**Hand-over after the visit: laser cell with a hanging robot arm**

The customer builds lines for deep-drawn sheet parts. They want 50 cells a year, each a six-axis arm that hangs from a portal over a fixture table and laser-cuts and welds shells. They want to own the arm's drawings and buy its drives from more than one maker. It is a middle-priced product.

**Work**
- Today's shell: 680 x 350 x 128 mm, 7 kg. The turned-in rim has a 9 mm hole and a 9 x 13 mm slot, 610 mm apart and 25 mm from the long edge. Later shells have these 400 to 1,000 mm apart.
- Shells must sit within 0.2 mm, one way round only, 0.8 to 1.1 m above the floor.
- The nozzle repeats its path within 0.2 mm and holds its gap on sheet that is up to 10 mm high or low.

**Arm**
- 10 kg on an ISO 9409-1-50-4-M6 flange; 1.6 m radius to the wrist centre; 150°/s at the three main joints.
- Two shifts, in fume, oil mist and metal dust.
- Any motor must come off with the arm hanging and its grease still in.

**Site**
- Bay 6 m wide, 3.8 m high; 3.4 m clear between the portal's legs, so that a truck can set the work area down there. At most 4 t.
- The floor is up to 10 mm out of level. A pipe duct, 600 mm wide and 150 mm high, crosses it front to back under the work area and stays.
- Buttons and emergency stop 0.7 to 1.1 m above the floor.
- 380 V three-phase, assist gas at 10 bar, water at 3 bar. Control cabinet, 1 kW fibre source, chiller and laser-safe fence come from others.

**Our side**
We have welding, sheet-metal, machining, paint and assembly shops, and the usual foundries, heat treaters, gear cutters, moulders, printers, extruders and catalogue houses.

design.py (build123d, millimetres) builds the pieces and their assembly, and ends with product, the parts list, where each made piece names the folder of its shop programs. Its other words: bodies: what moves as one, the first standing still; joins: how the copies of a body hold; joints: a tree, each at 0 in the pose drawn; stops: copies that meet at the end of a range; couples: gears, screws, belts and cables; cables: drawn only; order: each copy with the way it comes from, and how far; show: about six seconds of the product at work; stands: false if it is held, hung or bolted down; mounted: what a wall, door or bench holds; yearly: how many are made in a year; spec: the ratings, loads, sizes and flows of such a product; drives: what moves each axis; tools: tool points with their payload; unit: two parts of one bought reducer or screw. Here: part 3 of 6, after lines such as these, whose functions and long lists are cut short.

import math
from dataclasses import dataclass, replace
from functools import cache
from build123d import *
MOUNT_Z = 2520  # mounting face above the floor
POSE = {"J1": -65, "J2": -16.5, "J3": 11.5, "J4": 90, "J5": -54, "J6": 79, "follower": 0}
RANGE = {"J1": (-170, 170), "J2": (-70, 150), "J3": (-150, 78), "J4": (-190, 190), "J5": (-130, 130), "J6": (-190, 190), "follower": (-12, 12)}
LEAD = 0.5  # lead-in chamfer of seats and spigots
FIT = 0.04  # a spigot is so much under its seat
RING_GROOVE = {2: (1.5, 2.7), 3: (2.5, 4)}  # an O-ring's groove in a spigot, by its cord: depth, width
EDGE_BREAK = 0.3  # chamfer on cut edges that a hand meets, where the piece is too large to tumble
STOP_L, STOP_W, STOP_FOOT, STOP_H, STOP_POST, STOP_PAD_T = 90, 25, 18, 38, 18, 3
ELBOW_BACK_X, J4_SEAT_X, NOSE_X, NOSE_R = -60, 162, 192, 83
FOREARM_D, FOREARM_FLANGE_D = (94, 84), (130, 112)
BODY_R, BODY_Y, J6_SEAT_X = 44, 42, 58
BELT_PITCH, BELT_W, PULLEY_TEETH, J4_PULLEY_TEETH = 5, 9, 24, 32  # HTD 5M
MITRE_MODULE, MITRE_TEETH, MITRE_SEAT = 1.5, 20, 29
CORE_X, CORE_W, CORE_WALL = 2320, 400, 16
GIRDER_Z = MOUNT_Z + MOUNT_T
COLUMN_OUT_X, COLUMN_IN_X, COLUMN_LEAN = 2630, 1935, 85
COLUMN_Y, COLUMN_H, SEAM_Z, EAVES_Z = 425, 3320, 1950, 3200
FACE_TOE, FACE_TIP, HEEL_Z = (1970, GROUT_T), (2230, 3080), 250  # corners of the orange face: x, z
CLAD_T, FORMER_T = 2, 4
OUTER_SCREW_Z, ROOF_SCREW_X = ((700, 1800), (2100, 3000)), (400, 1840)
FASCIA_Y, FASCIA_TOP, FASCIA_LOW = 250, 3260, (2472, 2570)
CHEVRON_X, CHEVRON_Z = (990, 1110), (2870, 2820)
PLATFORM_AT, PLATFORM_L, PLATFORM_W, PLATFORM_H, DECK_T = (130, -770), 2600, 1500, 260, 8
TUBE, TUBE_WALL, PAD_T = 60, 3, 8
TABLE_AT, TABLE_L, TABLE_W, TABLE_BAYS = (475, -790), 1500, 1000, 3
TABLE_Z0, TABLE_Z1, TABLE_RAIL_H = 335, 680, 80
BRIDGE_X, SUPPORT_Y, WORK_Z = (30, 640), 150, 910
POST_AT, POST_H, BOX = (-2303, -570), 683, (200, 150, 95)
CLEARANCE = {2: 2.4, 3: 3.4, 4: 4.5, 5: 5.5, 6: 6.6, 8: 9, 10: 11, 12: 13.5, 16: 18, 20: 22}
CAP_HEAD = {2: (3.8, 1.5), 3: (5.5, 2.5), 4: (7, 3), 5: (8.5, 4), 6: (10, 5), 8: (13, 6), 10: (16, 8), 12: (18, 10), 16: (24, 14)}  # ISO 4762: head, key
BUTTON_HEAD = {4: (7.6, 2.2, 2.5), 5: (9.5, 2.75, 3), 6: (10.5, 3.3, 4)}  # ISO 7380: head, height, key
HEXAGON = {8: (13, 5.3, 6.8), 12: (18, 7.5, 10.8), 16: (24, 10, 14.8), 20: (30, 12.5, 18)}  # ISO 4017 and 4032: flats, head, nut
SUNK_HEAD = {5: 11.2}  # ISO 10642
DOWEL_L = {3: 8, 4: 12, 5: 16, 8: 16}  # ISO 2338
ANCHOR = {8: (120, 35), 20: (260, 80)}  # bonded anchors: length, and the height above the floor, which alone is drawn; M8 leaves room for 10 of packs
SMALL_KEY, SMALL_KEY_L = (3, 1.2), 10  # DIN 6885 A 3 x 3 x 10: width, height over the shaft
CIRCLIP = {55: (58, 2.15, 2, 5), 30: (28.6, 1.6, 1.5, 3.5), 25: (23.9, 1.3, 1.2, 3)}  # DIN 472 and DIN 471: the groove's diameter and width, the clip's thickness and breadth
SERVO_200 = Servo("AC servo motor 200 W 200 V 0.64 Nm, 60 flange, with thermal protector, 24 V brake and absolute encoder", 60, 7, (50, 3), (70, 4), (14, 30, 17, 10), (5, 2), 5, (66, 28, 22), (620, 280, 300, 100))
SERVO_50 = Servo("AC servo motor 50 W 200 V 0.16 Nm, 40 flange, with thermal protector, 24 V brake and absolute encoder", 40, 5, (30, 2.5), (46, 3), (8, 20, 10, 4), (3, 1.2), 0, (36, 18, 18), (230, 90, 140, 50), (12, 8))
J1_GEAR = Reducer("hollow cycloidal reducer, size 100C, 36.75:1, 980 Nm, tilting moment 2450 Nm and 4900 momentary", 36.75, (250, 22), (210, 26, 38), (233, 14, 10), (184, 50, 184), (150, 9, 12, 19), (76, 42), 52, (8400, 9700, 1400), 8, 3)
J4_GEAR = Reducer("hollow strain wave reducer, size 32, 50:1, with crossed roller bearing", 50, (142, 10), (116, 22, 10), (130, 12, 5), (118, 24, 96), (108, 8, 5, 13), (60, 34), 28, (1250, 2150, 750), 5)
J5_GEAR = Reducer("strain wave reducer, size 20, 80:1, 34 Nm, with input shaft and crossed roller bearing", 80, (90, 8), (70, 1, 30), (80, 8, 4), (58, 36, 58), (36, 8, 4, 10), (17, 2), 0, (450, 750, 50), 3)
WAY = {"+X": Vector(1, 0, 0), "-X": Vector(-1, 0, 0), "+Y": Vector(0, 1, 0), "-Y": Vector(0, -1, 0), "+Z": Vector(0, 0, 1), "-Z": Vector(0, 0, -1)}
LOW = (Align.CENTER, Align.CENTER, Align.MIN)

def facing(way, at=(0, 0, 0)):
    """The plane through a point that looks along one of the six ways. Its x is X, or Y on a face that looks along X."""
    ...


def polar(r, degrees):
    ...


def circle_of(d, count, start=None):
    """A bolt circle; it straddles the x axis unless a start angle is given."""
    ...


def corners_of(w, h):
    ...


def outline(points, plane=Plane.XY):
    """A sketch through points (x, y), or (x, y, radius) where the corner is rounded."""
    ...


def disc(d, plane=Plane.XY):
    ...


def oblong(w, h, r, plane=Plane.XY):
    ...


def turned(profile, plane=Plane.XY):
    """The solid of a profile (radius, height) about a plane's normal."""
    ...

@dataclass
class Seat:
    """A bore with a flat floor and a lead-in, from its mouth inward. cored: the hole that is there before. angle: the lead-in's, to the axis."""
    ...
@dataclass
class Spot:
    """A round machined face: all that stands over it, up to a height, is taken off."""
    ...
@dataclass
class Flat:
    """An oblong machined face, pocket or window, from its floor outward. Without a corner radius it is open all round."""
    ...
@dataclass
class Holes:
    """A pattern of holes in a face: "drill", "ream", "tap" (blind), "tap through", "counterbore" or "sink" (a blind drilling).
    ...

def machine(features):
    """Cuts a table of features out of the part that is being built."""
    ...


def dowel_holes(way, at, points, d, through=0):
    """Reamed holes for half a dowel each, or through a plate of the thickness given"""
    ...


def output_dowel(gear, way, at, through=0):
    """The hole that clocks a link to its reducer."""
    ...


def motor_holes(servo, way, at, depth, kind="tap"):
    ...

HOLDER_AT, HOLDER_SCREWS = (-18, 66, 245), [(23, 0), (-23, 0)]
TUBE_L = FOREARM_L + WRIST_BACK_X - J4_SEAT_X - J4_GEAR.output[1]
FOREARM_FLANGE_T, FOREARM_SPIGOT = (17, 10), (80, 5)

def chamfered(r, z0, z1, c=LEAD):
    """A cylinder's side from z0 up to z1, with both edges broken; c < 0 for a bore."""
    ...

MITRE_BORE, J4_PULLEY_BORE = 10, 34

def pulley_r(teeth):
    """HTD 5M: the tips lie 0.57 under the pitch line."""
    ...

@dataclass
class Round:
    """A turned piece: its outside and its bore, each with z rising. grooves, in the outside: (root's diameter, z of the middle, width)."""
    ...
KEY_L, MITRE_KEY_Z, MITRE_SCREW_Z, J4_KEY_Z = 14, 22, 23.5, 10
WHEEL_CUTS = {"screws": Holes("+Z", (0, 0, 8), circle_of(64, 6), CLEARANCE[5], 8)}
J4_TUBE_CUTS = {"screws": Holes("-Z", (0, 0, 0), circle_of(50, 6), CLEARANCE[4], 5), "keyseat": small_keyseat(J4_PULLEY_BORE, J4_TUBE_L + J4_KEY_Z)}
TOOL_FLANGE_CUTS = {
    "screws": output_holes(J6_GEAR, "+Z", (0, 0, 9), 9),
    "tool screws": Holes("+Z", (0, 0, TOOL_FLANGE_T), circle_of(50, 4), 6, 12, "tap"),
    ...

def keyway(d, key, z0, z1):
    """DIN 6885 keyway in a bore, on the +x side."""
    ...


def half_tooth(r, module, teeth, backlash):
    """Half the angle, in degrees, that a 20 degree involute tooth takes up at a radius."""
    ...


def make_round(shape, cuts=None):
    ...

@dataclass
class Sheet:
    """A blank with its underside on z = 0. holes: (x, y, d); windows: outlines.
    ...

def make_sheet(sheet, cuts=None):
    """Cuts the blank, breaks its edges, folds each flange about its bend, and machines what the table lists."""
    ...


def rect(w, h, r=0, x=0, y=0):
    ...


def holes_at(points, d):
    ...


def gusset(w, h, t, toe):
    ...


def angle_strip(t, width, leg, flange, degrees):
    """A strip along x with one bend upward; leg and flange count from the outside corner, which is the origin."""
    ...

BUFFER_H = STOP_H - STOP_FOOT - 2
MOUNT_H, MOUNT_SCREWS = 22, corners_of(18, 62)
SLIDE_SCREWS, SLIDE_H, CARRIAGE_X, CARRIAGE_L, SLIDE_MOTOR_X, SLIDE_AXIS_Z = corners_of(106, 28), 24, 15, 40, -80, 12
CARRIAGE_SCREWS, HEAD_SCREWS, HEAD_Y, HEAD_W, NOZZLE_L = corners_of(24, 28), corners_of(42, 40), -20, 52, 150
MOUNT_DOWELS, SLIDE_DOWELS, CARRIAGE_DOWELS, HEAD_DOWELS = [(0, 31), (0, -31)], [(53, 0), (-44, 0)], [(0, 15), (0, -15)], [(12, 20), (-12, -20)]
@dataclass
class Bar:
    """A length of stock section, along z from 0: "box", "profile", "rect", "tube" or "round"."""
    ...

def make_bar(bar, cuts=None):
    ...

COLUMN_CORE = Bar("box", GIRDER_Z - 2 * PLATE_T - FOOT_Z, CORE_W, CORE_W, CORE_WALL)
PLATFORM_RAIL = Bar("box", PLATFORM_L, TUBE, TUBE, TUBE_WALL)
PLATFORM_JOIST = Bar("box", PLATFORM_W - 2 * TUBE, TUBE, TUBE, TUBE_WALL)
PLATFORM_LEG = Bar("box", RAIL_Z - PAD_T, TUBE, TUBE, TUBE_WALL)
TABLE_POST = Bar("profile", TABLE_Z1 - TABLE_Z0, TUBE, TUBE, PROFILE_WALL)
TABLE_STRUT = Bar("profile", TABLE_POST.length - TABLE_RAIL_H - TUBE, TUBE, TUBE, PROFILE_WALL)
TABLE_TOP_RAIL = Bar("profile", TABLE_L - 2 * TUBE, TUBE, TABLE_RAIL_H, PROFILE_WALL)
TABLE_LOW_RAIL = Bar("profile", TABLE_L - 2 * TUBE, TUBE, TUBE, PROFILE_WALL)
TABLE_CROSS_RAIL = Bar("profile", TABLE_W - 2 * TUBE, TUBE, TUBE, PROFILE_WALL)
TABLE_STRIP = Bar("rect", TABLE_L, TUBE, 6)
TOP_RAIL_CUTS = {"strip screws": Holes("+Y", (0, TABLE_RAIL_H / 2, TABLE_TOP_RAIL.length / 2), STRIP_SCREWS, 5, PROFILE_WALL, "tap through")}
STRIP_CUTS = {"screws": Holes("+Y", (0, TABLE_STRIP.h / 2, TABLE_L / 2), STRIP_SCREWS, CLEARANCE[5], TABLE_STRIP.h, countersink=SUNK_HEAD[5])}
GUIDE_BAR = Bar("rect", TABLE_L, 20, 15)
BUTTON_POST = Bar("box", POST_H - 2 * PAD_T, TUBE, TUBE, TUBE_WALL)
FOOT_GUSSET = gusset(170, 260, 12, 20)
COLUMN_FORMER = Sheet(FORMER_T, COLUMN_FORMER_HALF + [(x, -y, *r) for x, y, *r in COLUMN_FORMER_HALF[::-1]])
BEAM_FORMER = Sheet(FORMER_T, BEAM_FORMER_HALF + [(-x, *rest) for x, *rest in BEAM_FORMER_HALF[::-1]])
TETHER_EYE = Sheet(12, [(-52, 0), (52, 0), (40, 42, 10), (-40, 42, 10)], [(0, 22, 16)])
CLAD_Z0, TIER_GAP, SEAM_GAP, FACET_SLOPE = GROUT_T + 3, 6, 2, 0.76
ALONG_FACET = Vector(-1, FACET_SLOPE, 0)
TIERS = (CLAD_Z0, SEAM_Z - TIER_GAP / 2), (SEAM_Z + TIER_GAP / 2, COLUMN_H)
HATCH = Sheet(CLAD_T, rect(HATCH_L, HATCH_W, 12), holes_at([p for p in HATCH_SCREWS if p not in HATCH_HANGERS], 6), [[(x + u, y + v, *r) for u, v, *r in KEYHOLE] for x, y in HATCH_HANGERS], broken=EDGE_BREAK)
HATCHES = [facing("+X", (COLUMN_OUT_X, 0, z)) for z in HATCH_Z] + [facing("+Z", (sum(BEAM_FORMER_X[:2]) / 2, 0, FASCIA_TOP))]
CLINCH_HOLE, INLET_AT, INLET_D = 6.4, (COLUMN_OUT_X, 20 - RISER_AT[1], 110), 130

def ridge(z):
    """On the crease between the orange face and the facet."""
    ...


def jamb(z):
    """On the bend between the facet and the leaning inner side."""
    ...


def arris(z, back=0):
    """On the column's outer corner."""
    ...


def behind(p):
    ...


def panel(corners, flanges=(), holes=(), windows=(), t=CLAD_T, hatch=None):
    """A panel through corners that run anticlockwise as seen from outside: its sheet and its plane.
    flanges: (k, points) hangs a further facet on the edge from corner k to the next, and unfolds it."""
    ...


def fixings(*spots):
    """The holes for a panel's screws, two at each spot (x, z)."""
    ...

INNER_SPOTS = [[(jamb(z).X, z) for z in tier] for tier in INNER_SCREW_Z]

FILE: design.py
OUTER_SPOTS = [[(COLUMN_OUT_X, z) for z in tier] for tier in OUTER_SCREW_Z]
ROOF_SPOTS = [(x, FASCIA_TOP) for x in ROOF_SCREW_X]
INWARD = Vector(-COLUMN_H, 0, COLUMN_LEAN).normalized()  # the way that the inner side looks


def inner_side(z0, z1, spots, notch=()):
    """The side toward the opening, with both facets bent from it."""
    corners = [behind(jamb(z0)), jamb(z0), jamb(z1), *notch, behind(jamb(z1))]
    crease = [ridge(z0), ridge(FACE_TIP[1]), ridge(z1) + ALONG_FACET * PEAK_BACK] if notch else [ridge(z0), ridge(z1)]
    facet = [p + ALONG_FACET * SEAM_GAP for p in crease]
    return panel(corners, [(1, facet), (len(corners) - 1, [behind(p) for p in facet[::-1]])], fixings(*spots))


def on_jamb(y, z):
    return Vector(jamb(z).X, y, z)


PEAK_BACK, INNER_TOP = 16, COLUMN_H - SEAM_GAP
PEAK = ridge(COLUMN_H) + ALONG_FACET * PEAK_BACK
NOTCH_Y, INFILL_Z = CORE_W / 2 + 6, FASCIA_TOP - 40
(LOW_Z0, LOW_Z1), (HIGH_Z0, _) = TIERS
LOWER_FACE = panel([ridge(LOW_Z1), ridge(LOW_Z0), arris(HEEL_Z), arris(LOW_Z1)])
UPPER_FACE = panel([ridge(HIGH_Z0), arris(HIGH_Z0), arris(EAVES_Z), ridge(FACE_TIP[1])])
TOE_FACET = panel([ridge(LOW_Z0), arris(LOW_Z0, 20), arris(HEEL_Z)])
TOP_FACET = panel([ridge(FACE_TIP[1]), arris(EAVES_Z), PEAK])
LOWER_OUTER_SIDE = panel([arris(LOW_Z0, 20), behind(arris(LOW_Z0, 20)), behind(arris(HEEL_Z)), behind(arris(LOW_Z1)), arris(LOW_Z1), arris(HEEL_Z)], holes=[(INLET_AT, INLET_D), *fixings(*OUTER_SPOTS[0])], hatch=HATCHES[0])
UPPER_OUTER_SIDE = panel([arris(HIGH_Z0), behind(arris(HIGH_Z0)), behind(arris(EAVES_Z)), arris(EAVES_Z)], holes=fixings(*OUTER_SPOTS[1]), hatch=HATCHES[1])
LOWER_INNER_SIDE = inner_side(*TIERS[0], INNER_SPOTS[0])
UPPER_INNER_SIDE = inner_side(HIGH_Z0, INNER_TOP, INNER_SPOTS[1], [on_jamb(-NOTCH_Y, INNER_TOP), on_jamb(-NOTCH_Y, GIRDER_Z - 6), on_jamb(NOTCH_Y, GIRDER_Z - 6), on_jamb(NOTCH_Y, INNER_TOP)])
NOTCH_INFILL = panel([on_jamb(y * (NOTCH_Y - SEAM_GAP), z) for y, z in ((1, INFILL_Z), (-1, INFILL_Z), (-1, COLUMN_H), (1, COLUMN_H))])
COLUMN_CAP = panel([behind(jamb(COLUMN_H)), jamb(COLUMN_H), PEAK, behind(PEAK)], [(2, [arris(EAVES_Z), behind(arris(EAVES_Z))])])
# Behind the crease, a strip stiffens each orange face and backs the facet of the inner side
SEAM_STRIP, SEAM_STRIP_Z = angle_strip(CLAD_T, 900, 25, 25, 38), ((520, 1460), (2520,))
FASCIA_END = [jamb(z).X - 10 for z in (FASCIA_LOW[1], FASCIA_TOP)]
FASCIA = panel([(1.5, -FASCIA_Y, FASCIA_TOP), (1.5, -FASCIA_Y, FASCIA_LOW[0]), (FASCIA_END[0], -FASCIA_Y, FASCIA_LOW[1]), (FASCIA_END[1], -FASCIA_Y, FASCIA_TOP)], windows=[rect(20, 120, 3, FASCIA_TOP - 2571, 943)])
BACK_FASCIA = panel([(x, FASCIA_Y, z) for x, z in ((1.5, FASCIA_LOW[1]), (1.5, FASCIA_TOP), (FASCIA_END[1], FASCIA_TOP), (FASCIA_END[0], FASCIA_LOW[1]))])
BEAM_ROOF = panel([(1.5, -FASCIA_Y, FASCIA_TOP), (FASCIA_END[1], -FASCIA_Y, FASCIA_TOP), (FASCIA_END[1], FASCIA_Y, FASCIA_TOP), (1.5, FASCIA_Y, FASCIA_TOP)], holes=fixings(*ROOF_SPOTS), hatch=HATCHES[2])
CHEVRON = panel([(x, -FASCIA_Y - CLAD_T, z) for x, z in ((1.5, CHEVRON_Z[1]), (CHEVRON_X[1], FASCIA_TOP), (CHEVRON_X[0], FASCIA_TOP), (1.5, CHEVRON_Z[0]))], t=6)

# ---------------------------------------------------------------- Platform, table and button post
DECK = Sheet(DECK_T, rect(PLATFORM_L, PLATFORM_W, 4), broken=EDGE_BREAK)
# The platform is anchored behind each leg, and the table's feet are bolted to it, so that taught paths stay true
PAD_ANCHOR_Y, FOOT_BOLT_Y, FOOT_BOLT_SEAT = 65, 29, 9
PAD_HOLE = 22  # 7 of play all round for the weldment and the anchors; a plate washer covers it
TABLE_FEET = corners_of(TABLE_L - TUBE, TABLE_W - TUBE)
DECK_CUTS = {"foot bolts": Holes("+Z", (TABLE_AT[0] - PLATFORM_AT[0], TABLE_AT[1] - PLATFORM_AT[1] + FOOT_BOLT_Y, DECK_T), TABLE_FEET, 8, DECK_T, "tap through")}
LEG_PAD = Sheet(PAD_T, rect(90, 144, 6, 0, 27), [(0, PAD_ANCHOR_Y, PAD_HOLE)])
LEG_GUSSET = gusset(155, 115, 6, 6)
TABLE_GUSSET = gusset(66, 66, 6, 6)
FOOT_BOSS = Sheet(15, rect(TUBE, TUBE, 6))
FOOT_BOSS_CUTS = {"thread": Holes("+Z", (0, 0, 15), [(0, 0)], 16, 15, "tap through")}
BUTTON_BOX_SCREWS = corners_of(150, 100)
POST_PLATE = Sheet(PAD_T, rect(180, 130, 8), holes_at(BUTTON_BOX_SCREWS, CLEARANCE[8]) + [(0, 0, 24)])
BUTTON_POST_CUTS = {"cable hole": Holes("-X", (-TUBE / 2, 0, 25), [(0, 0)], 16, TUBE_WALL)}
# Fixture: two bridges slide along the guide bars, and each carries two rods that are set for height.
# The front rods' pins fit a hole and a slot in the work, which so goes on one way only.
SHOE, SHOE_PITCH = (50, 50, 28), 62
GUIDE_Z, GUIDE_Y = TABLE_Z1 + TABLE_STRIP.h, (TABLE_W - TUBE) / 2
SHOE_CUTS = {
    "groove": Flat("-Z", (0, 0, GUIDE_BAR.h - 2), SHOE[0] + 30, GUIDE_BAR.w + 0.6, GUIDE_BAR.h - 2, 7),
    "foot screw": Holes("-Z", (0, 0, GUIDE_BAR.h - 2), [(0, 0)], 8, SHOE[2] - GUIDE_BAR.h + 2, "tap through"),
    "clamp screw": Holes("-Y", (0, -SHOE[1] / 2, 6.5), [(0, 0)], 6, 15, "tap through"),
}
BRIDGE_FOOT = Sheet(6, rect(SHOE_PITCH + SHOE[0], SHOE[1], 3), holes_at([(-SHOE_PITCH / 2, 0), (SHOE_PITCH / 2, 0)], CLEARANCE[8]))
BRIDGE_Z = GUIDE_Z + 2 + SHOE[2] + BRIDGE_FOOT.t
BRIDGE_HALF = [(SUPPORT_Y + 40, -56), (SUPPORT_Y + 110, 0), (GUIDE_Y + 22, 0), (GUIDE_Y + 22, 10), (GUIDE_Y - 110, 100), (SUPPORT_Y + 30, 100), (SUPPORT_Y + 30, 154), (SUPPORT_Y - 30, 154), (SUPPORT_Y - 30, 100)]
BRIDGE = Sheet(10, BRIDGE_HALF + [(-y, z) for y, z in BRIDGE_HALF[::-1]], windows=[rect(130, 24, 11, y, z) for y in (-280, 0, 280) for z in (30, 70)], broken=EDGE_BREAK)
BRIDGE_CUTS = {"earth screw": Holes("+Z", (0, 0, BRIDGE.t), [(GUIDE_Y - 70, 40)], 6, BRIDGE.t, "tap through")}
ROD_D, ROD_L, ROD_PIN_D, TOOLING_HOLE = 20, 245, 8.9, 9
SUPPORT_ROD = Round(chamfered(ROD_D / 2, 0, ROD_L))
LOCATING_ROD = Round([*chamfered(ROD_D / 2, 0, ROD_L), (ROD_PIN_D / 2, ROD_L), (ROD_PIN_D / 2, ROD_L + 4), (ROD_PIN_D / 2 - 1.5, ROD_L + 7)])
ROD_CLAMP, ROD_CLAMP_Z = Bar("rect", 45, 40, 40), (670, 826)
ROD_CLAMP_CUTS = {"bore": Holes("+Z", (0, 0, 45), [(0, 0)], ROD_D + 0.5, 45), "clamp screw": Holes("-Y", (0, -20, 22.5), [(0, 0)], 6, 11, "tap through")}
ROD_X, WORK_X = [x + (BRIDGE.t + ROD_CLAMP.w) / 2 for x in BRIDGE_X], BRIDGE_X[0] + 12


def make_bridge():
    return make_sheet(BRIDGE, BRIDGE_CUTS)


def make_support_rod():
    return make_round(SUPPORT_ROD)


def make_locating_rod():
    return make_round(LOCATING_ROD)


def make_foot_boss():
    return make_sheet(FOOT_BOSS, FOOT_BOSS_CUTS)


def make_shoe():
    with BuildPart() as shoe:
        Box(*SHOE, align=LOW)
        machine(SHOE_CUTS)
    return shoe.part


def make_rod_clamp():
    with BuildPart() as clamp:
        add(make_bar(ROD_CLAMP))
        machine(ROD_CLAMP_CUTS)
    return clamp.part


def make_button_post():
    with BuildPart() as post:
        add(make_bar(BUTTON_POST))
        machine(BUTTON_POST_CUTS)
    return post.part


def make_column_core():
    return make_bar(COLUMN_CORE)


def make_platform_rail():
    with BuildPart() as rail:
        add(make_bar(PLATFORM_RAIL))
        chamfer(rail.faces().filter_by(Plane.XY).edges(), EDGE_BREAK)  # its ends stay open
    return rail.part


def make_platform_joist():
    return make_bar(PLATFORM_JOIST)


def make_platform_leg():
    return make_bar(PLATFORM_LEG)


def make_table_post():
    return make_bar(TABLE_POST)


def make_table_strut():
    return make_bar(TABLE_STRUT)


def make_table_top_rail():
    return make_bar(TABLE_TOP_RAIL, TOP_RAIL_CUTS)


def make_table_low_rail():
    return make_bar(TABLE_LOW_RAIL)


def make_table_cross_rail():
    return make_bar(TABLE_CROSS_RAIL)


def make_table_strip():
    return make_bar(TABLE_STRIP, STRIP_CUTS)


def make_guide_bar():
    return make_bar(GUIDE_BAR)


def make_foot_gusset():
    return make_sheet(FOOT_GUSSET)


def make_column_former():
    return make_sheet(COLUMN_FORMER)


def make_beam_former():
    return make_sheet(BEAM_FORMER)


def make_tether_eye():
    return make_sheet(TETHER_EYE)


def make_deck():
    return make_sheet(DECK, DECK_CUTS)


def make_leg_pad():
    return make_sheet(LEG_PAD)


def make_leg_gusset():
    return make_sheet(LEG_GUSSET)


def make_table_gusset():
    return make_sheet(TABLE_GUSSET)


def make_post_plate():
    return make_sheet(POST_PLATE)


def make_bridge_foot():
    return make_sheet(BRIDGE_FOOT)


def make_lower_face():
    return make_sheet(LOWER_FACE[0])


def make_upper_face():
    return make_sheet(UPPER_FACE[0])


def make_toe_facet():
    return make_sheet(TOE_FACET[0])


def make_top_facet():
    return make_sheet(TOP_FACET[0])


def make_lower_outer_side():
    return make_sheet(LOWER_OUTER_SIDE[0])


def make_upper_outer_side():
    return make_sheet(UPPER_OUTER_SIDE[0])


def make_lower_inner_side():
    return make_sheet(LOWER_INNER_SIDE[0])


def make_upper_inner_side():
    return make_sheet(UPPER_INNER_SIDE[0])

def make_seam_strip():
    return make_sheet(SEAM_STRIP)


def make_notch_infill():
    return make_sheet(NOTCH_INFILL[0])


def make_column_cap():
    return make_sheet(COLUMN_CAP[0])


def make_fascia():
    return make_sheet(FASCIA[0])


def make_back_fascia():
    return make_sheet(BACK_FASCIA[0])


def make_beam_roof():
    return make_sheet(BEAM_ROOF[0])


def make_hatch():
    return make_sheet(HATCH)


def make_chevron_strip():
    return make_sheet(CHEVRON[0])


# ---------------------------------------------------------------- Standard parts
def hexagon(flats, z=0):
    with BuildSketch(Plane.XY.offset(z)) as sketch:
        RegularPolygon(flats / 2, 6, major_radius=False)
    return sketch.sketch


def shank(d, length):
    return [(0, -length), (d / 2 - 0.4, -length), (d / 2, 0.4 - length), (d / 2, 0)]


def make_cap_screw(d, length):
    head, key = CAP_HEAD[d]
    with BuildPart() as screw:
        add(turned(shank(d, length) + [(head / 2, 0), (head / 2, 0.9 * d), (head / 2 - 0.09 * d, d), (0, d)]))
        extrude(hexagon(key, d), -0.55 * d, mode=Mode.SUBTRACT)
    return screw.part


def make_button_screw(d, length):
    head, height, key = BUTTON_HEAD[d]
    with BuildPart() as screw:
        add(turned(shank(d, length) + [(head / 2, 0), (head / 2, 0.15 * height), (0.38 * head, 0.7 * height), (0.22 * head, height), (0, height)]))
        extrude(hexagon(key, height), -0.6 * height, mode=Mode.SUBTRACT)
    return screw.part


WIDE_WASHER = (18, 1.6)  # ISO 7093 M6: outside, thickness


def make_cladding_screw(d, length):
    """A button head screw with a captive wide washer, whose underside is z = 0."""
    outside, t = WIDE_WASHER
    with BuildPart() as screw:
        Cylinder(outside / 2, t, align=LOW)
        with Locations((0, 0, t)):
            add(make_button_screw(d, length))
    return screw.part


def make_sunk_screw(d, length):
    head = SUNK_HEAD[d]
    with BuildPart() as screw:
        add(turned(shank(d, length)[:-1] + [(d / 2, (d - head) / 2), (head / 2, 0), (0, 0)]))
        extrude(hexagon(0.6 * d), -0.4 * d, mode=Mode.SUBTRACT)
    return screw.part


def make_set_screw(d, length):
    with BuildPart() as screw:
        add(turned(shank(d, length) + [(0, 0)]))
        extrude(hexagon(d / 2), -0.4 * d, mode=Mode.SUBTRACT)
    return screw.part


def make_bolt(d, length):
    with BuildPart() as bolt:
        add(turned(shank(d, length) + [(0, 0)]))
        extrude(hexagon(HEXAGON[d][0]), HEXAGON[d][1])
    return bolt.part


def make_nut(d, flats, height):
    with BuildPart() as nut:
        extrude(hexagon(flats), height)
        Cylinder(d / 2, height, align=LOW, mode=Mode.SUBTRACT)
    return nut.part


def make_ring(bore, outside, height):
    """A washer, or one ring of a small bearing."""
    with BuildPart() as ring:
        Cylinder(outside / 2, height, align=LOW)
        Cylinder(bore / 2, height, align=LOW, mode=Mode.SUBTRACT)
    return ring.part


def make_bearing_ring(bore, outside, width, ring):
    """The "inner" or "outer" ring of a deep-groove bearing; a ridge on the inner one stands for the balls"""
    play, r = 0.05 * (ring == "outer"), (2 * bore + outside) / 6
    back, ridge = (outside if play else bore) / 2, (outside - bore) / 6
    track = [(r + play, 0), (r + play, width / 4 - play), (r + ridge + play, width / 4 - play)]
    with BuildPart() as part:
        add(turned([(back, 0), *track, *((x, width - z) for x, z in track[::-1]), (back, width)]))
    return part.part


def make_circlip(size):
    """A circlip as it sits in its groove, with an eye for the pliers on each side of its gap; its breadth is drawn even"""
    groove, _, t, breadth = CIRCLIP[size]
    out = 1 if groove < size else -1
    edges = sorted((groove / 2, groove / 2 + out * breadth))
    with BuildPart() as clip:
        with BuildSketch():
            Circle(edges[1])
            Circle(edges[0], mode=Mode.SUBTRACT)
            add(outline([(0, 0), polar(size, -14), polar(size, 14)]), mode=Mode.SUBTRACT)
            with Locations([polar(sum(edges) / 2, angle) for angle in (-21, 21)]):
                Circle(1, mode=Mode.SUBTRACT)
        extrude(amount=t)
    return clip.part


def make_stud(d, length):
    return make_round(Round([(d / 2, -length), (d / 2, -LEAD), (d / 2 - LEAD, 0)]))


def make_pin(d, length):
    return make_round(Round(chamfered(d / 2, 0, length, d / 10)))


def make_clinch_nut():
    return make_round(Round([(CLINCH_HOLE / 2, -0.9), (CLINCH_HOLE / 2, 0), (4.35, 0), (4.35, 2)], [(2.5, -0.9), (2.5, 2)]))


def make_o_ring(bore, cord):
    with BuildPart() as ring:
        Torus((bore + cord) / 2, cord / 2)
    return ring.part


def make_lip_seal(shaft, outside, width):
    r0, r1, wall = shaft / 2 - 0.15, outside / 2, 2 if width > 6 else 1
    with BuildPart() as seal:
        add(turned([(r1, 0), (r1, width), (r0 + wall / 2, width), (r0, 1.5 * wall), (r0, wall), (r0 + wall, wall / 2), (r0 + 1.25 * wall, width - wall), (r1 - wall, width - wall), (r1 - wall, 0)]))
    return seal.part


def make_end_cap():
    """A rubber-cased cover for the pinion's bore."""
    with BuildPart() as cap:
        add(turned([(0, 0), (0, -2), (10.5, -2), (10.5, -7), (12.6, -7), (12.6, 0)]))
    return cap.part


def shaft_key(d, key, z, length):
    """DIN 6885 A, on the +x side of a shaft."""
    width, proud = key
    return Solid.extrude(oblong(width - 0.02, length - 0.02, width / 2 - 0.02, Plane((d / 2 + proud, 0, z), (0, 1, 0), (1, 0, 0))).face(), (-min(width, 7), 0, 0))


def make_key(d, size, length):
    with BuildPart() as key:
        add(shaft_key(d, size, 0, length))
    return key.part


# ---------------------------------------------------------------- Servo motors
FLAT_PLUG, FLAT_PLUG_PINS = (20, 10, 11), ((10, 4), (7, 6))  # length, width, height; the power and the encoder insert
PLUG_SCREW_X, PLUG_GRIP = 7.2, 9


def servo_section(servo, z):
    """The frame, with its corners relieved for the screws."""
    relief = servo.bolts[0] / math.sqrt(8) - CAP_HEAD[servo.bolts[1]][0] / 2 - 1.5
    with BuildSketch(Plane.XY.offset(z)) as frame:
        Rectangle(servo.square, servo.square)
        with Locations(corners_of(2 * relief + 40, 2 * relief + 40)):
            RectangleRounded(40, 40, servo.bolts[1], mode=Mode.SUBTRACT)
    return frame.sketch


def socket_of(servo, side):
    """The mouth of the power socket (side 1) or the encoder socket (side -1).
    Flat plugs lie on a flat of the encoder's cap, within the frame's square, so that they pass the motor's window."""
    z = servo.lengths[2] / 2 - sum(servo.lengths)
    if servo.sockets:
        return (0.38 * servo.square + 10, side * (servo.sockets[side < 0] / 2 + 3), z)
    return (servo.square / 2 - FLAT_PLUG[2] - 2, 4, z + side * (FLAT_PLUG[1] + LEAD) / 2)


def plug_thread(servo, side):
    return Holes("+X", socket_of(servo, side), [(PLUG_SCREW_X, 0)], 2, 3.5, "tap")


def shaft_end(servo):
    return Holes("+Z", (0, 0, servo.shaft[1]), [(0, 0)], servo.end_thread, 3 * servo.end_thread - 2, "tap")


def make_stator(servo):
    length = servo.lengths[0]
    with BuildPart() as stator:
        extrude(oblong(servo.square, servo.square, servo.square / 7), -servo.flange)
        extrude(servo_section(servo, 0), -length)
        add(turned([(0, 0), *chamfered((servo.pilot[0] - FIT) / 2, -1, servo.pilot[1])[1:], (0, servo.pilot[1])]))
        machine({"bolts": Holes("+Z", (0, 0, 0), circle_of(servo.bolts[0], 4), CLEARANCE[servo.bolts[1]], servo.flange)})
        Cylinder(servo.shaft[2] / 2 + 0.03, 3 * length, mode=Mode.SUBTRACT)
        extrude(disc(0.5 * servo.square + 1, Plane.XY.offset(-0.2 * length + 0.1)), -0.65 * length - 0.2, mode=Mode.SUBTRACT)
    return stator.part


def make_rotor(servo):
    d, end, collar, shoulder = servo.shaft
    length, tail = servo.lengths[0], -sum(servo.lengths) + servo.lengths[2] / 2
    with BuildPart() as rotor:
        add(turned([(0, tail), (collar / 2, tail), (collar / 2, shoulder), (d / 2 - 0.01, shoulder), (d / 2 - 0.01, end - LEAD), (d / 2 - LEAD, end), (0, end)]))
        extrude(disc(0.5 * servo.square, Plane.XY.offset(-0.2 * length)), -0.65 * length)
        add(shaft_key(d, servo.key, (shoulder + end) / 2, end - shoulder - 4))
        if servo.end_thread:
            machine({"end thread": shaft_end(servo)})
    return rotor.part


def make_brake(servo):
    with BuildPart() as brake:
        extrude(servo_section(servo, -servo.lengths[0]), -servo.lengths[1])
        chamfer(brake.edges().group_by(Axis.Z)[-1], 0.6)
        Cylinder(servo.shaft[2] / 2 + 0.2, 3 * sum(servo.lengths), mode=Mode.SUBTRACT)
    return brake.part


def make_encoder(servo):
    top, back = -sum(servo.lengths[:2]), -sum(servo.lengths)
    with BuildPart() as encoder:
        add(turned([(0, back), (0.36 * servo.square, back, 3), (0.38 * servo.square, top), (servo.shaft[2] / 2 + 1, top), (servo.shaft[2] / 2 + 1, back + 4), (0, back + 4)]))
        mouths = [facing("-X", socket_of(servo, side)) for side in (1, -1)]
        for mouth, d in zip(mouths, servo.sockets):
            extrude(disc(d, mouth), 0.14 * servo.square + 13)
        if not servo.sockets:
            split(bisect_by=mouths[0])
            for mouth, insert in zip(mouths, FLAT_PLUG_PINS):
                extrude(oblong(*insert, 1, mouth), 4, mode=Mode.SUBTRACT)
            machine({side: plug_thread(servo, side) for side in (1, -1)})
    return encoder.part


# ---------------------------------------------------------------- Reducers
O_RING_Z = -10
J1_INPUT_SCREWS = Holes("-Z", (0, 0, -J1_GEAR.drive[1]), WHEEL_CUTS["screws"].points, 5, 11, "tap")
J4_INPUT_SCREWS = Holes("-Z", (0, 0, -J4_GEAR.drive[1]), J4_TUBE_CUTS["screws"].points, 4, 9, "tap")
J5_INPUT_END = Holes("-Z", (0, 0, -22), [(0, 0)], 5, 11, "tap")


def output_threads(gear):
    circle, count, thread, depth = gear.output_bolts
    return Holes("+Z", (0, 0, gear.output[1]), circle_of(circle, count), thread, depth, "tap" if circle < gear.output[2] else "tap through")


def race(r, z, play=0):
    return [(r + play, z - 2 - play), (r + 2 + play, z - 2 - play), (r + 2 + play, z + 2 + play), (r + play, z + 2 + play)]


def make_reducer_case(gear):
    (flange, t), (spigot, back, nose), bore = gear.flange, gear.spigot, gear.output[2] / 2
    r = (spigot - FIT) / 2
    with BuildPart() as case:
        add(turned([(bore + 0.05, -back), *race(bore, t / 2, 0.05), (bore + 0.05, nose), *chamfered(r, -back, nose)[::-1]]))
        add(make_ring(spigot - 2, flange, t))
        machine({"bolts": Holes("+Z", (0, 0, t), circle_of(*gear.bolts[:2]), CLEARANCE[gear.bolts[2]], t)})
        if gear.cord:
            depth, width = RING_GROOVE[gear.cord]
            add(turned(rect(2 * depth, width, 0, spigot / 2, O_RING_Z)), mode=Mode.SUBTRACT)
    return case.part


def make_reducer_output(gear):
    (d, height, neck), (_, back, nose), t, r = gear.output, gear.spigot, gear.flange[1], gear.drive[0] / 2
    bore = gear.hollow / 2
    with BuildPart() as output:
        outside = [(neck / 2, 1 - back), *race(neck / 2, t / 2), (neck / 2, nose + 1), ((d - FIT) / 2, nose + 1), ((d - FIT) / 2, height - LEAD), (d / 2 - LEAD, height)]
        inside = [(r + 0.05, 1 - back), *race(r, t / 2, 0.05), (r + 0.05, t + 0.5), (bore, t + 0.5), (bore, height)]
        add(Round(outside, inside).solid())
        machine({"bolts": output_threads(gear), "dowel": output_dowel(gear, "+Z", (0, 0, height))})
    return output.part


def make_reducer_input(gear, servo=None):
    r, back, t, bore = gear.drive[0] / 2, -gear.drive[1], gear.flange[1], gear.hollow / 2
    with BuildPart() as shaft:
        add(turned([(bore, back), (r - LEAD, back), (r - 0.01, back + LEAD), *race(r - 0.01, t / 2), (r - 0.01, t), (bore, t)]))
        if servo:
            extrude(disc(servo.shaft[0], Plane.XY.offset(back)), 48, mode=Mode.SUBTRACT)
            add(keyway(servo.shaft[0], servo.key, back, back + 48), mode=Mode.SUBTRACT)
        elif gear is J1_GEAR:
            machine({"wheel screws": J1_INPUT_SCREWS})
        elif gear is J4_GEAR:
            machine({"tube screws": J4_INPUT_SCREWS, "pilot": Seat("-Z", (0, 0, back), 38, 2.5)})
        elif gear is J5_GEAR:
            extrude(disc(SERVO_200.shaft[0] - 0.02), J5_INPUT_END.at[2])
            add(shaft_key(SERVO_200.shaft[0], SERVO_200.key, -12, 16))
            machine({"end thread": J5_INPUT_END})
        else:
            extrude(disc(MITRE_BORE - 0.02), 13 - J6_SEAT_X)
            add(shaft_key(MITRE_BORE, SMALL_KEY, MITRE_KEY_Z - J6_SEAT_X, SMALL_KEY_L))
    return shaft.part


def make_mitre_gear():
    """A stock straight mitre gear; its apex is the origin, and a tooth stands on +x."""
    r, slant, inner = MITRE_MODULE * MITRE_TEETH / 2, math.sqrt(0.5), 0.7
    flank = [(h, (r / slant + h) * math.radians(half_tooth(r / slant + h, MITRE_MODULE, MITRE_TEETH / slant, 0.12))) for h in (-2.3, -1.2, -0.6, 0, 0.7, 1.45)]
    heel = [Vector(r + h * slant, w, r - h * slant) for h, w in flank + [(h, -w) for h, w in flank[::-1]]]
    tooth = Solid.make_loft([Wire.make_polygon([p * k for p in heel]) for k in (1, inner)], ruled=True)
    root = Vector(r - 1.9 * slant, r + 1.9 * slant)
    toe, back = tuple(root * (inner - 0.02))[:2], tuple(root * 1.02)[:2]
    with BuildPart() as gear:
        add(turned([(MITRE_BORE / 2, toe[1]), toe, back, (11, 19), (11, MITRE_SEAT), (MITRE_BORE / 2, MITRE_SEAT)]))
        add([tooth.rotate(Axis.Z, 360 * k / MITRE_TEETH) for k in range(MITRE_TEETH)])
        add(keyway(MITRE_BORE, SMALL_KEY, 0, MITRE_SEAT), mode=Mode.SUBTRACT)
        machine({"set screw": MITRE_THREAD})
    return gear.part


MITRE_THREAD = Holes("+X", (11, 0, MITRE_SCREW_Z), [(0, 0)], 4, 6.5, "tap through")


def make_belt(centres, teeth=PULLEY_TEETH):
    """The back of a toothed belt, from a driven pulley at the origin to a motor pulley on -x; its teeth are left off"""
    lean = math.degrees(math.asin((pulley_r(teeth) - pulley_r(PULLEY_TEETH)) / centres))
    with BuildPart() as belt:
        with BuildSketch():
            for grow, mode in ((1.7, Mode.ADD), (0, Mode.SUBTRACT)):
                big, small = pulley_r(teeth) + grow, pulley_r(PULLEY_TEETH) + grow
                (x0, y0), (x1, y1) = polar(big, 90 + lean), polar(small, 90 + lean)
                with BuildLine():
                    ThreePointArc((x0, -y0), (big, 0), (x0, y0))
                    Line((x0, y0), (x1 - centres, y1))
                    ThreePointArc((x1 - centres, y1), (-centres - small, 0), (x1 - centres, -y1))
                    Line((x1 - centres, -y1), (x0, -y0))
                make_face(mode=mode)
        extrude(amount=BELT_W)
    return belt.part


# ---------------------------------------------------------------- Fittings
CONDUIT_D, HOLDER_H, MOTOR_PLUG_L = 32, 44, 22
SUPPLY_WAYS = [(-8, 18), (10, 14)]  # the power and the signal cable in their cleat: place, diameter
LUG_T, LUG_END, PLUG_END = 1, (22, 0, 3.5), (26, 0, 15)
SOCKET_Z, WRIST_SOCKET_Z = (-14, 17), (-16, 12)  # back and mouth, from the panel's face
FITTING_R, FITTING_ANGLE, FITTING_TAIL, FITTING_TURN = 30, 45, 18, -50
FITTING_BEND = Pos(FITTING_R, 0, 5) * Rot(0, FITTING_ANGLE, 0) * Pos(-FITTING_R, 0, 0)
BAND_X, BAND_W, BAND_EYE = 526, 26, (0, -88)


def make_holder(ways):
    """A clamp with ways (place, diameter); its two halves are drawn as one block"""
    with BuildPart() as holder:
        extrude(outline([(-30, 0), (30, 0), (30, HOLDER_H, 2), (-30, HOLDER_H, 2)], Plane.XZ), 14, both=True)
        for x, d in ways:
            extrude(disc(d, facing("+Y", (x, 0, HOLDER_H / 2))), 14, both=True, mode=Mode.SUBTRACT)
        machine({"screws": Holes("+Z", (0, 0, HOLDER_H), HOLDER_SCREWS, CLEARANCE[5], HOLDER_H)})
    return holder.part


def make_conduit_fitting():
    """An angled fitting; z = 0 is the wall's outer face, and the conduit leaves toward +x.
    Its two shells close round the finished harness, and are drawn as one"""
    with BuildPart() as fitting:
        add(turned([(13, -12), (16, -12), (16, 0), (21, 0), (21, 5), (13, 5)]))
        revolve(disc(39, Plane.XY.offset(5)).cut(disc(26, Plane.XY.offset(5))), Axis((FITTING_R, 0, 5), (0, 1, 0)), FITTING_ANGLE)
        add(turned([(13, 0), (19.5, 0), (19.5, FITTING_TAIL), (16.5, FITTING_TAIL), (16.5, 6), (13, 6)], Plane(FITTING_BEND)))
    return fitting.part


def forearm_r(x):
    """The forearm tube's radius at a distance from J3."""
    z0, z1 = FOREARM_FLANGE_T[0] + 12, TUBE_L - FOREARM_FLANGE_T[1] - 12
    return (FOREARM_D[0] + (FOREARM_D[1] - FOREARM_D[0]) * (x - J4_SEAT_X - J4_GEAR.output[1] - z0) / (z1 - z0)) / 2


def make_forearm_strap():
    """A strap round the forearm, with an eye for the conduit."""
    r0, r1, (x, y) = forearm_r(BAND_X), forearm_r(BAND_X + BAND_W), BAND_EYE
    with BuildPart() as strap:
        add(turned([(r0, 0), (r0 + 4, 0), (r1 + 4, BAND_W), (r1, BAND_W)]))
        extrude(outline([(-8, -r0 - 1), (8, -r0 - 1), (x + 10, y + 19), (x - 10, y + 19)]), BAND_W)
        add(turned(rect(5, 24, 0, CONDUIT_D / 2 + 3.5), facing("+X", (x, y, BAND_W / 2))))
    return strap.part


def make_grommet(hole, wall, ways):
    """A rubber bush with a lip on each side of the wall, whose outer face is z = 0. ways: (x, y, diameter)."""
    r = hole / 2 + 0.1
    with BuildPart() as grommet:
        add(Round([(r - LEAD, -wall - 3), (r + 1.2, -wall), (r, -wall), (r, 0), (r + 3, 0), (r + 3, 2), (r, 4)]).solid())
        for x, y, d in ways:
            with Locations((x, y)):
                Hole(d / 2)
    return grommet.part


# Power (1) and encoder (-1) cables in the J1 tube: the trunk and the J1 and J2 leads, each with its diameter and its angle
J1_LANES, J1_LANE_R = {1: ((14, 308), (9, 122), (9, 8)), -1: ((11, 232), (6, 178), (6, 62))}, 12
# Places (x, y, diameter) of the leads in the slit rubber inserts that grip and seal them
SOCKET_WAYS = (
    [(0, 8, 14), (8, -5, 9), (-8, -5, 9), (0, -13, 4.5)],  # power: trunk, J1, J2, earth
    [(0, 5.5, 11), (7, -3, 6), (-7, -3, 6), (-2.5, -9, 3), (2.5, -9, 3)],  # signal: trunk, J1, J2, two from the battery
)
FITTING_WAYS = {"J3": [(3, -6.5, 9), (-6, -6.5, 6)], "J4": [(7, 6, 5), (9, 0, 4.5)], "J5": [(0.5, 8.5, 5), (1, 2, 4.5)], "J6": [(-6, 6.5, 5), (-6, 0.5, 4.5)]}  # power, encoder
J3_WAYS = [(4, 0, 9), (-6, 0, 6)]
INSERT_L, INSERT_SQUEEZE, BACKSHELL_L, BACKSHELL_WALL = 12, 0.4, 20, 2


def gripping(ways):
    return [(x, y, d - INSERT_SQUEEZE) for x, y, d in ways]


def make_insert(bore, ways):
    with BuildPart() as insert:
        add(Round(chamfered((bore + INSERT_SQUEEZE) / 2, 0, INSERT_L)).solid())
        for x, y, d in gripping(ways):
            with Locations((x, y)):
                Hole(d / 2)
    return insert.part


def make_tube_bush():
    """A smooth, rounded mouth for each end of the J1 tube; z = 0 is the face under its collar"""
    with BuildPart() as bush:
        add(turned([(20, -12), (20.6, -12), (21.03, -10.5), (21.03, 0), (27, 0), (27, 6, 1), (20, 6, 5)]))
    return bush.part


def make_motor_plug(d):
    """A keyed plug with its coupling nut; z = 0 is the socket's mouth."""
    r = d / 2
    with BuildPart() as plug:
        add(turned([(r, -7), (r + 2, -7), (r + 2, 5), (r, 7), (r, 15), (0.7 * r, MOTOR_PLUG_L), (0, MOTOR_PLUG_L), (0, 0), (r, 0)]))
    return plug.part


def make_flat_plug(insert):
    """An angled plug whose lead leaves along -x; z = 0 is the socket's mouth."""
    length, width, height = FLAT_PLUG
    with BuildPart() as plug:
        extrude(oblong(length, width, 1.5), height)
        extrude(oblong(*insert, 1), -4)
        seat = (PLUG_SCREW_X, 0, PLUG_GRIP)
        machine({"head": Spot("+Z", seat, 4.2, height), "screw": Holes("+Z", seat, [(0, 0)], CLEARANCE[2], PLUG_GRIP)})
    return plug.part


def make_socket(d, panel, ends, backshell=0):
    """A jam-nut receptacle that goes in from behind, with its leads on; z = 0 is the panel's face."""
    r, (back, mouth) = d / 2, ends
    shell = Round([(r, back - backshell), (r, -panel - 3), (r + 2.5, -panel - 3), (r + 2.5, -panel), (r, -panel), (r, mouth)])
    return make_round(shell, {"backshell": Seat("-Z", (0, 0, back - backshell), d - 2 * BACKSHELL_WALL, backshell)} if backshell else None)


def make_earth_lug():
    """A crimped ring terminal for M6; its wire leaves along +x."""
    with BuildPart() as lug:
        with BuildSketch():
            Circle(6)
            add(outline(rect(16, 6, 0, 8)))
            Circle(3.25, mode=Mode.SUBTRACT)
        extrude(amount=LUG_T)
        extrude(disc(6.5, facing("-X", LUG_END)), 10)
    return lug.part


def make_plug(d):
    """A keyed right-angle plug; z = 0 is the socket's mouth, and its cable leaves along +x."""
    r = d / 2
    with BuildPart() as plug:
        add(turned([(r, -11), (r + 4, -11), (r + 4, 2), (r - 1, 4), (r - 1, 27, 8), (0, 27), (0, 0), (r, 0)]))
        extrude(disc(21, facing("-X", PLUG_END)), PLUG_END[0])
    return plug.part


# ---------------------------------------------------------------- Collision mount, follower slide and laser head
MOUNT_THREADS = Holes("+Z", (0, 0, MOUNT_H), MOUNT_SCREWS, 5, 10, "tap")
SLIDE_THREADS = Holes("-Z", (0, 0, 0), SLIDE_SCREWS, 4, 10, "tap")
SLIDE_MOTOR_THREADS = motor_holes(SERVO_50, "-X", (SLIDE_MOTOR_X, 0, SLIDE_AXIS_Z), 8, "tap through")
CARRIAGE_THREADS = Holes("+Z", (CARRIAGE_X, 0, SLIDE_H), CARRIAGE_SCREWS, 3, 7, "tap through")
MOUNT_PINS = dowel_holes("+Z", (0, 0, MOUNT_H), MOUNT_DOWELS, 4)
SLIDE_PINS = dowel_holes("-Z", (0, 0, 0), SLIDE_DOWELS, 3)
CARRIAGE_PINS = dowel_holes("+Z", (CARRIAGE_X, 0, SLIDE_H), CARRIAGE_DOWELS, 3)
HEAD_PINS = dowel_holes("-X", (-HEAD_W / 2, 0, 0), [(y, x) for x, y in HEAD_DOWELS], 3)
LENS_D, LENS_Z, WINDOW_Z = 26, (-50, -18), 7
WATER_Y, GAS_Y, GAS_Z = 36, 42, 50
CLAMP_PITCH, CLAMP_Y, CLAMP_Z = 10, 27, -107
STROKE_X = [CARRIAGE_X + way * CARRIAGE_L / 2 + end for way, end in zip((-1, 1), RANGE["follower"])]


def make_collision_mount():
    with BuildPart() as mount:
        add(turned([(0, -4), (15.2, -4), (15.73, -3.5), (15.73, 0), (39, 0, 2), (39, 10), (37, 11), (39, 12), (39, MOUNT_H), (0, MOUNT_H)]))
        top, screws = (0, 0, MOUNT_H), TOOL_FLANGE_CUTS["tool screws"].points
        machine({"screws": Holes("+Z", top, screws, CLEARANCE[6], MOUNT_H), "heads": Holes("+Z", top, screws, 11, 11), "dowel": Holes("-Z", (0, 0, 0), [(25, 0)], 6.05, 6), "threads": MOUNT_THREADS, "pins": MOUNT_PINS})
    return mount.part


def make_slide_rail():
    x0, x1 = STROKE_X
    with BuildPart() as rail:
        extrude(outline(rect(40, 16, 0, 0, 8), Plane.YZ.offset(SLIDE_MOTOR_X)), 140)
        extrude(outline(rect(40, 23, 0, 0, 11.5), Plane.YZ.offset(SLIDE_MOTOR_X)), x0 - SLIDE_MOTOR_X)
        extrude(outline(rect(40, 23, 0, 0, 11.5), Plane.YZ.offset(x1)), SLIDE_MOTOR_X + 140 - x1)
        extrude(outline(rect(42, 42, 3, 0, SLIDE_AXIS_Z), Plane.YZ.offset(SLIDE_MOTOR_X)), 8)
        extrude(outline([(-12, 3), (12, 3), (12, 7), (14, 9), (12, 11), (12, 17), (-12, 17), (-12, 11), (-14, 9), (-12, 7)], Plane.YZ.offset(x0)), x1 - x0, mode=Mode.SUBTRACT)
        add(turned([(0, 0), (15, 0), (15, 3), (8.5, 3), (8.5, 28.05), (4.03, 28.05), (4.03, 136), (0, 136)], facing("+X", (SLIDE_MOTOR_X, 0, SLIDE_AXIS_Z))), mode=Mode.SUBTRACT)
        machine({"feet": SLIDE_THREADS, "motor": SLIDE_MOTOR_THREADS, "pins": SLIDE_PINS})
    return rail.part


def make_slide_screw():
    """In the motor's coordinates, with its coupling."""
    with BuildPart() as screw:
        add(turned([(4, 4), (8, 4), (8, 28), (4, 28), (4, 135), (0, 135), (0, 21), (4, 21)]))
        add(keyway(SERVO_50.shaft[0], SERVO_50.key, 4, 21), mode=Mode.SUBTRACT)
    return screw.part


def make_slide_carriage():
    half = [(11.95, 3.5), (11.95, 7.03), (13.93, 9), (11.95, 10.97), (11.95, 17), (20, 17), (20, SLIDE_H)]
    with BuildPart() as carriage:
        extrude(outline(half + [(-y, z) for y, z in half[::-1]], Plane.YZ.offset(CARRIAGE_X)), CARRIAGE_L / 2, both=True)
        extrude(disc(8.1, facing("+X", (CARRIAGE_X, 0, SLIDE_AXIS_Z))), CARRIAGE_L, both=True, mode=Mode.SUBTRACT)
        machine({"threads": CARRIAGE_THREADS, "pins": CARRIAGE_PINS})
    return carriage.part


def make_head_body():
    """The water-cooled block with the window drawer. The beam runs along +z, and the block is screwed down along x."""
    with BuildPart() as block:
        Box(HEAD_W, HEAD_W, 56)
        chamfer(block.edges().filter_by(Axis.Z), 1.5)
        extrude(oblong(26, 20, 3, facing("+X", (HEAD_W / 2, 0, 8))), 8)
        for way in ("+Y", "-Y"):
            extrude(disc(10, facing(way).offset(HEAD_W / 2)), WATER_Y - HEAD_W / 2)
            extrude(disc(4, facing(way).offset(WATER_Y)), -19, mode=Mode.SUBTRACT)
        add(turned(rect(4, 6, 0, 17)), mode=Mode.SUBTRACT)  # water jacket
        Cylinder(LENS_D / 2, 56, mode=Mode.SUBTRACT)
        machine({"screws": Holes("+X", (HEAD_W / 2, 0, 0), [(y, x) for x, y in HEAD_SCREWS], CLEARANCE[4], HEAD_W), "pins": HEAD_PINS})
    return block.part


def make_collimator():
    return make_round(Round([(17, -118), (20, -115), (20, -40), (22, -40), (22, -28)], [(8, -118), (13, -60), (13, -28)]))


def make_fibre_connector():
    return make_round(Round([(6, -152), (8, -138), (13, -138), (13, -122), (11, -122), (11, -118)]))


def make_line_clamp():
    """A rubber block on the collimator's barrel that keeps the pull of the hoses and leads off the fibre connector."""
    with BuildPart() as clamp:
        with BuildSketch():
            RectangleRounded(48, 2 * CLAMP_Y + 13, 14)
            Circle(19.6, mode=Mode.SUBTRACT)
            with GridLocations(CLAMP_PITCH, 2 * CLAMP_Y, 3, 2):
                Circle(3.1, mode=Mode.SUBTRACT)
        extrude(amount=7, both=True)
    return clamp.part


def make_focus_unit():
    with BuildPart() as unit:
        add(Round([(24, 28), (24, 36), (28, 36), (28, 62), (25, 64), (25, 74), (29, 74), (29, 84), (20, 88), (10, 124)], [(13, 28), (13, 80), (4, 124)]).solid())
        for way in ("+Y", "-Y"):
            extrude(disc(10, facing(way, (0, 0, GAS_Z)).offset(GAS_Y)), -18)
        extrude(disc(4, facing("+Y", (0, 0, GAS_Z))), GAS_Y, mode=Mode.SUBTRACT)
    return unit.part


def make_lens():
    with BuildPart() as lens:
        with BuildSketch(Plane.XZ):
            with BuildLine():
                Polyline((0, 5), (0, 0), (LENS_D / 2, 0), (LENS_D / 2, 3))
                TangentArc((0, 5), (LENS_D / 2, 3), tangent=(1, 0))
            make_face()
        revolve(axis=Axis.Z)
    return lens.part


def make_protective_window():
    return make_round(Round(chamfered(LENS_D / 2, 0, 3, 0.2)))


def make_ceramic_ring():
    return make_round(Round([(10, 124), (9, 132)], [(4, 124), (4, 132)]))


def make_nozzle():
    return make_round(Round([(8, 132), (8, 136), (2, NOZZLE_L)], [(4, 132), (0.75, NOZZLE_L)]))


# ---------------------------------------------------------------- Work area: bought pieces
BUTTON_BOX_THREADS = Holes("-Z", (0, 0, 0), BUTTON_BOX_SCREWS, 8, 11, "tap")
BUTTONS, STOP_BUTTON = [(-50, -35), (35, -35), (-50, 35)], (45, 35)
LEVELLER_H = 110
COLLAR_D, COLLAR_H = 32, 14  # DIN 705
COLLAR_THREAD = Holes("+X", (COLLAR_D / 2, 0, COLLAR_H / 2), [(0, 0)], 6, 7, "tap through")


def make_levelling_foot():
    with BuildPart() as foot:
        add(turned([(0, 0), (40, 0), (40, 8, 3), (14, 22), (8, 22), (8, LEVELLER_H), (0, LEVELLER_H)]))
        extrude(hexagon(22, 22), 10)
        seat = (0, FOOT_BOLT_Y, FOOT_BOLT_SEAT)
        machine({"bolt face": Spot("+Z", seat, 26, 14), "bolt": Holes("+Z", seat, [(0, 0)], CLEARANCE[8], FOOT_BOLT_SEAT)})
    return foot.part


def make_rod_collar():
    """Keeps a rod's height while its clamps are slack"""
    with BuildPart() as collar:
        add(make_ring(ROD_D, COLLAR_D, COLLAR_H))
        machine({"set screw": COLLAR_THREAD})
    return collar.part


def make_button_box():
    with BuildPart() as box:
        Box(*BOX, align=LOW)
        fillet(box.edges().filter_by(Axis.Z), 8)
        extrude(oblong(BOX[0] - 6, BOX[1] - 6, 5, Plane.XY.offset(18)), BOX[2] - 21, mode=Mode.SUBTRACT)
        machine({"threads": BUTTON_BOX_THREADS, "buttons": Holes("+Z", (0, 0, BOX[2]), BUTTONS + [STOP_BUTTON], 22, 3), "cable": Holes("-Z", (0, 0, 0), [(0, 0)], 20, 18)})
    return box.part


def make_push_button():
    return make_round(Round([(11, -40), (11, 0), (15, 0), (15, 10), (11.5, 12), (11.5, 16)]))


def make_stop_button():
    return make_round(Round([(11, -40), (11, 0), (15, 0), (15, 12), (10, 14), (10, 26), (20, 26), (20, 40, 8)]))


def make_workpiece():
    """A deep-drawn steel shell with a turned-in rim."""
    with BuildPart() as shell:
        for inset, mode in ((0, Mode.ADD), (1.5, Mode.SUBTRACT)):
            with BuildPart(mode=mode) as form:
                extrude(outline([(inset, inset), (680 - inset, inset), (672 - inset, 128 - inset, 95 - inset), (14 + inset, 128 - inset, 26 - inset)], Plane.XZ), SUPPORT_Y + 25 - inset, both=True)
                fillet(form.edges().filter_by(lambda e: abs(e.center().Y) > SUPPORT_Y and e.center().Z > 5), 18 - inset)
        extrude(oblong(580, 2 * SUPPORT_Y - 50, 30, Plane((340, 0, 0))), 2, mode=Mode.SUBTRACT)
        hole, slot = ((x - WORK_X, -SUPPORT_Y, 0) for x in ROD_X)
        machine({"tooling hole": Holes("-Z", hole, [(0, 0)], TOOLING_HOLE, 2), "tooling slot": Flat("+Z", slot, TOOLING_HOLE + 4, TOOLING_HOLE, 2, 4.4)})
    return shell.part


# ---------------------------------------------------------------- Layout: where each copy sits, on which body, and when it goes on
PLACES, BODIES, JOINS, ORDER, JACK_PADS = {}, {"frame": []}, [], [], []
FLOOR, OVER = Location(), Rot(180, 0, 0)


def on(frame, way, at=(0, 0, 0)):
    return frame * facing(way, at).location


def point(frame, at=(0, 0, 0)):
    return [round(v, 4) for v in (frame * Pos(*at)).position]


def heading(frame, way="+Z"):
    along = WAY[way] if isinstance(way, str) else Vector(way).normalized()
    return [round(v, 7) for v in (frame * Pos(along)).position - frame.position]


def place(piece, body, *locations):
    """Adds copies of a piece to a body, and gives their names."""
    there = PLACES.setdefault(piece, [])
    names = [f"{piece}-{len(there) + k + 1}" for k in range(len(locations))]
    there.extend(locations)
    BODIES.setdefault(body, []).extend(names)
    return names


def put(names, frame=FLOOR, way="+Z", travel=100):
    return {"put": names, "from": heading(frame, way), "travel": travel}


def group(name, *steps):
    """A sub-assembly that is built aside."""
    ORDER.append({"group": name, "steps": list(steps)})
    return ["@" + name]


def join(names, others, how):
    """Joins each of the names to the one other, or to its own among as many."""
    JOINS.extend([name, others[k * len(others) // len(names)], how] for k, name in enumerate(names))
    return names


def screws(body, frame, holes, grip, length, kind="Cap screw", which=slice(None)):
    """The step that drives a screw into each tapped hole, through a grip. In the arm, screws get thread locker and plugs get sealant."""
    heads = [on(frame, holes.way, p + WAY[holes.way] * grip) for p in holes.mouths()[which]]
    return put(place(f"{kind} M{holes.d}x{length}", body, *heads), frame, holes.way, length + 10)


def from_beside(step, centre):
    """A step for each of a ring of fasteners that is brought in from the side, and then goes home along its axis."""
    steps, along = [], Vector(step["from"])
    for name in step["put"]:
        piece, _, number = name.rpartition("-")
        out = PLACES[piece][int(number) - 1].position - centre.position
        steps.append({"put": [name], "path": [list(along * step["travel"]), list((out - along * out.dot(along)).normalized() * 80)]})
    return steps


def servo(size, body, rotor, frame, turn=0):
    """turn: the frame's angle about the shaft, which points the sockets."""
    fixed = [name for part in ("stator", "brake", "encoder") for name in place(f"Motor {size} {part}", body, frame * Rot(0, 0, turn))]
    return fixed + place(f"Motor {size} rotor", rotor, frame)


def reducer(axis, case, output, drive, frame, turn):
    return place(f"{axis} reducer case", case, frame) + place(f"{axis} reducer output", output, frame * Rot(0, 0, turn)) + place(f"{axis} reducer input", drive, frame)


def grommet(piece, body, frame, wall):
    return put(join(place(piece, body, frame), wall, "press"), frame, travel=20)


def earth(frame, holes, turn):
    """The steps that fix an earth lug under a screw of its own."""
    seat = on(frame, holes.way, holes.mouths()[0]) * Rot(0, 0, turn)
    return [put(place("Earth lug", "frame", seat), seat, travel=20), screws("frame", frame, holes, LUG_T, 10)]


def bearing(size, frame, housing, shaft, tight, seat):
    """housing, shaft: the bodies of its two rings. The tight ring, "inner" or "outer", is pressed to the seat."""
    rings = {ring: place(f"Bearing {size} {ring} ring", body, frame) for ring, body in (("outer", housing), ("inner", shaft))}
    join(rings[tight], seat, "press")
    return rings["outer"] + rings["inner"]


def dowels(body, frame, holes, part):
    """The step that presses a dowel half way into each hole of a part."""
    length = DOWEL_L[holes.d]
    pins = place(f"Dowel {holes.d}x{length}", body, *(on(frame, holes.way, p) * Pos(0, 0, -length / 2) for p in holes.mouths()))
    return put(join(pins, part, "press"), frame, holes.way, length)

def clocking(axis, gear, body):
    """The step that puts the dowel into a reducer's output."""
    output = f"{axis} reducer output"
    return dowels(body, PLACES[output][0], output_dowel(gear, "+Z", (0, 0, gear.output[1])), [output + "-1"])


def stop_block(axis, body, pocket):
    """The step that sets a stop block, with a buffer bonded to each side of its post, into its pocket."""
    frame = pocket * Pos(0, STOP_W / 2, 0) * Rot(90, 0, 0)
    block = place("Stop block", body, frame)
    sides = [on(frame, way, WAY[way] * STOP_POST / 2 + (0, STOP_H - BUFFER_H / 2, STOP_W / 2)) for way in ("+X", "-X")]
    return put(group(f"{axis} stop", put(block), *(put(join(place("Buffer", body, side), block, "glue"), side) for side in sides)), pocket)


def bulkhead(pieces, body, panel, points, t):
    """The steps that fit a power and a signal socket from behind a panel, and their nuts from the front."""
    faces = [panel * Pos(x, y, t) for x, y in points]
    return [put(place(piece + nut, body, face), panel, way) for piece, face in zip(pieces, faces) for nut, way in (("", "-Z"), (" nut", "+Z"))]


def motor_socket(axis, side):
    _, motor, _, frame, turn = MOTORS[axis]
    return on(frame * Rot(0, 0, turn), "+X", socket_of(motor, side))


def motor_plugs(axis, pieces):
    """The step that plugs a motor's power and encoder leads in."""
    plugs = [place(piece, MOTORS[axis][2], motor_socket(axis, side))[0] for piece, side in zip(pieces, (1, -1))]
    return put(plugs, motor_socket(axis, 1), travel=15)


def small_anchors(spots, grip):
    """Bonded M8 anchors under a pad, and their nuts."""
    return [place(piece, "frame", *(spot * Pos(0, 0, z) for spot in spots)) for piece, z in (("Anchor bolt M8", ANCHOR[8][1]), ("Nut M8", grip))]


def bracket_places(half, spots, way):
    """Cladding brackets in front of and behind the steelwork, for a panel that looks the given way."""
    return [half * Plane((x, side * CORE_W / 2, z), x_dir=way, z_dir=(0, side, 0)).location for x, z in spots for side in (-1, 1)]


def brackets(half, steel, z0, z1):
    """The steps that weld a half portal's cladding brackets between two heights."""
    panels = ((sum(INNER_SPOTS, []), INWARD), (sum(OUTER_SPOTS, []), WAY["+X"]), (ROOF_SPOTS, WAY["+Z"]))
    spots = [spot for panel in panels for spot in bracket_places(half, *panel) if z0 < spot.position.Z < z1]
    names = join(place("Cladding bracket", "frame", *spots), steel, "weld")
    return [put(names[::2], half, "-Y"), put(names[1::2], half, "+Y")]


BASE = Pos(0, 0, MOUNT_Z) * Rot(0, 180, 0)
TURRET = BASE * Rot(0, 0, POSE["J1"])
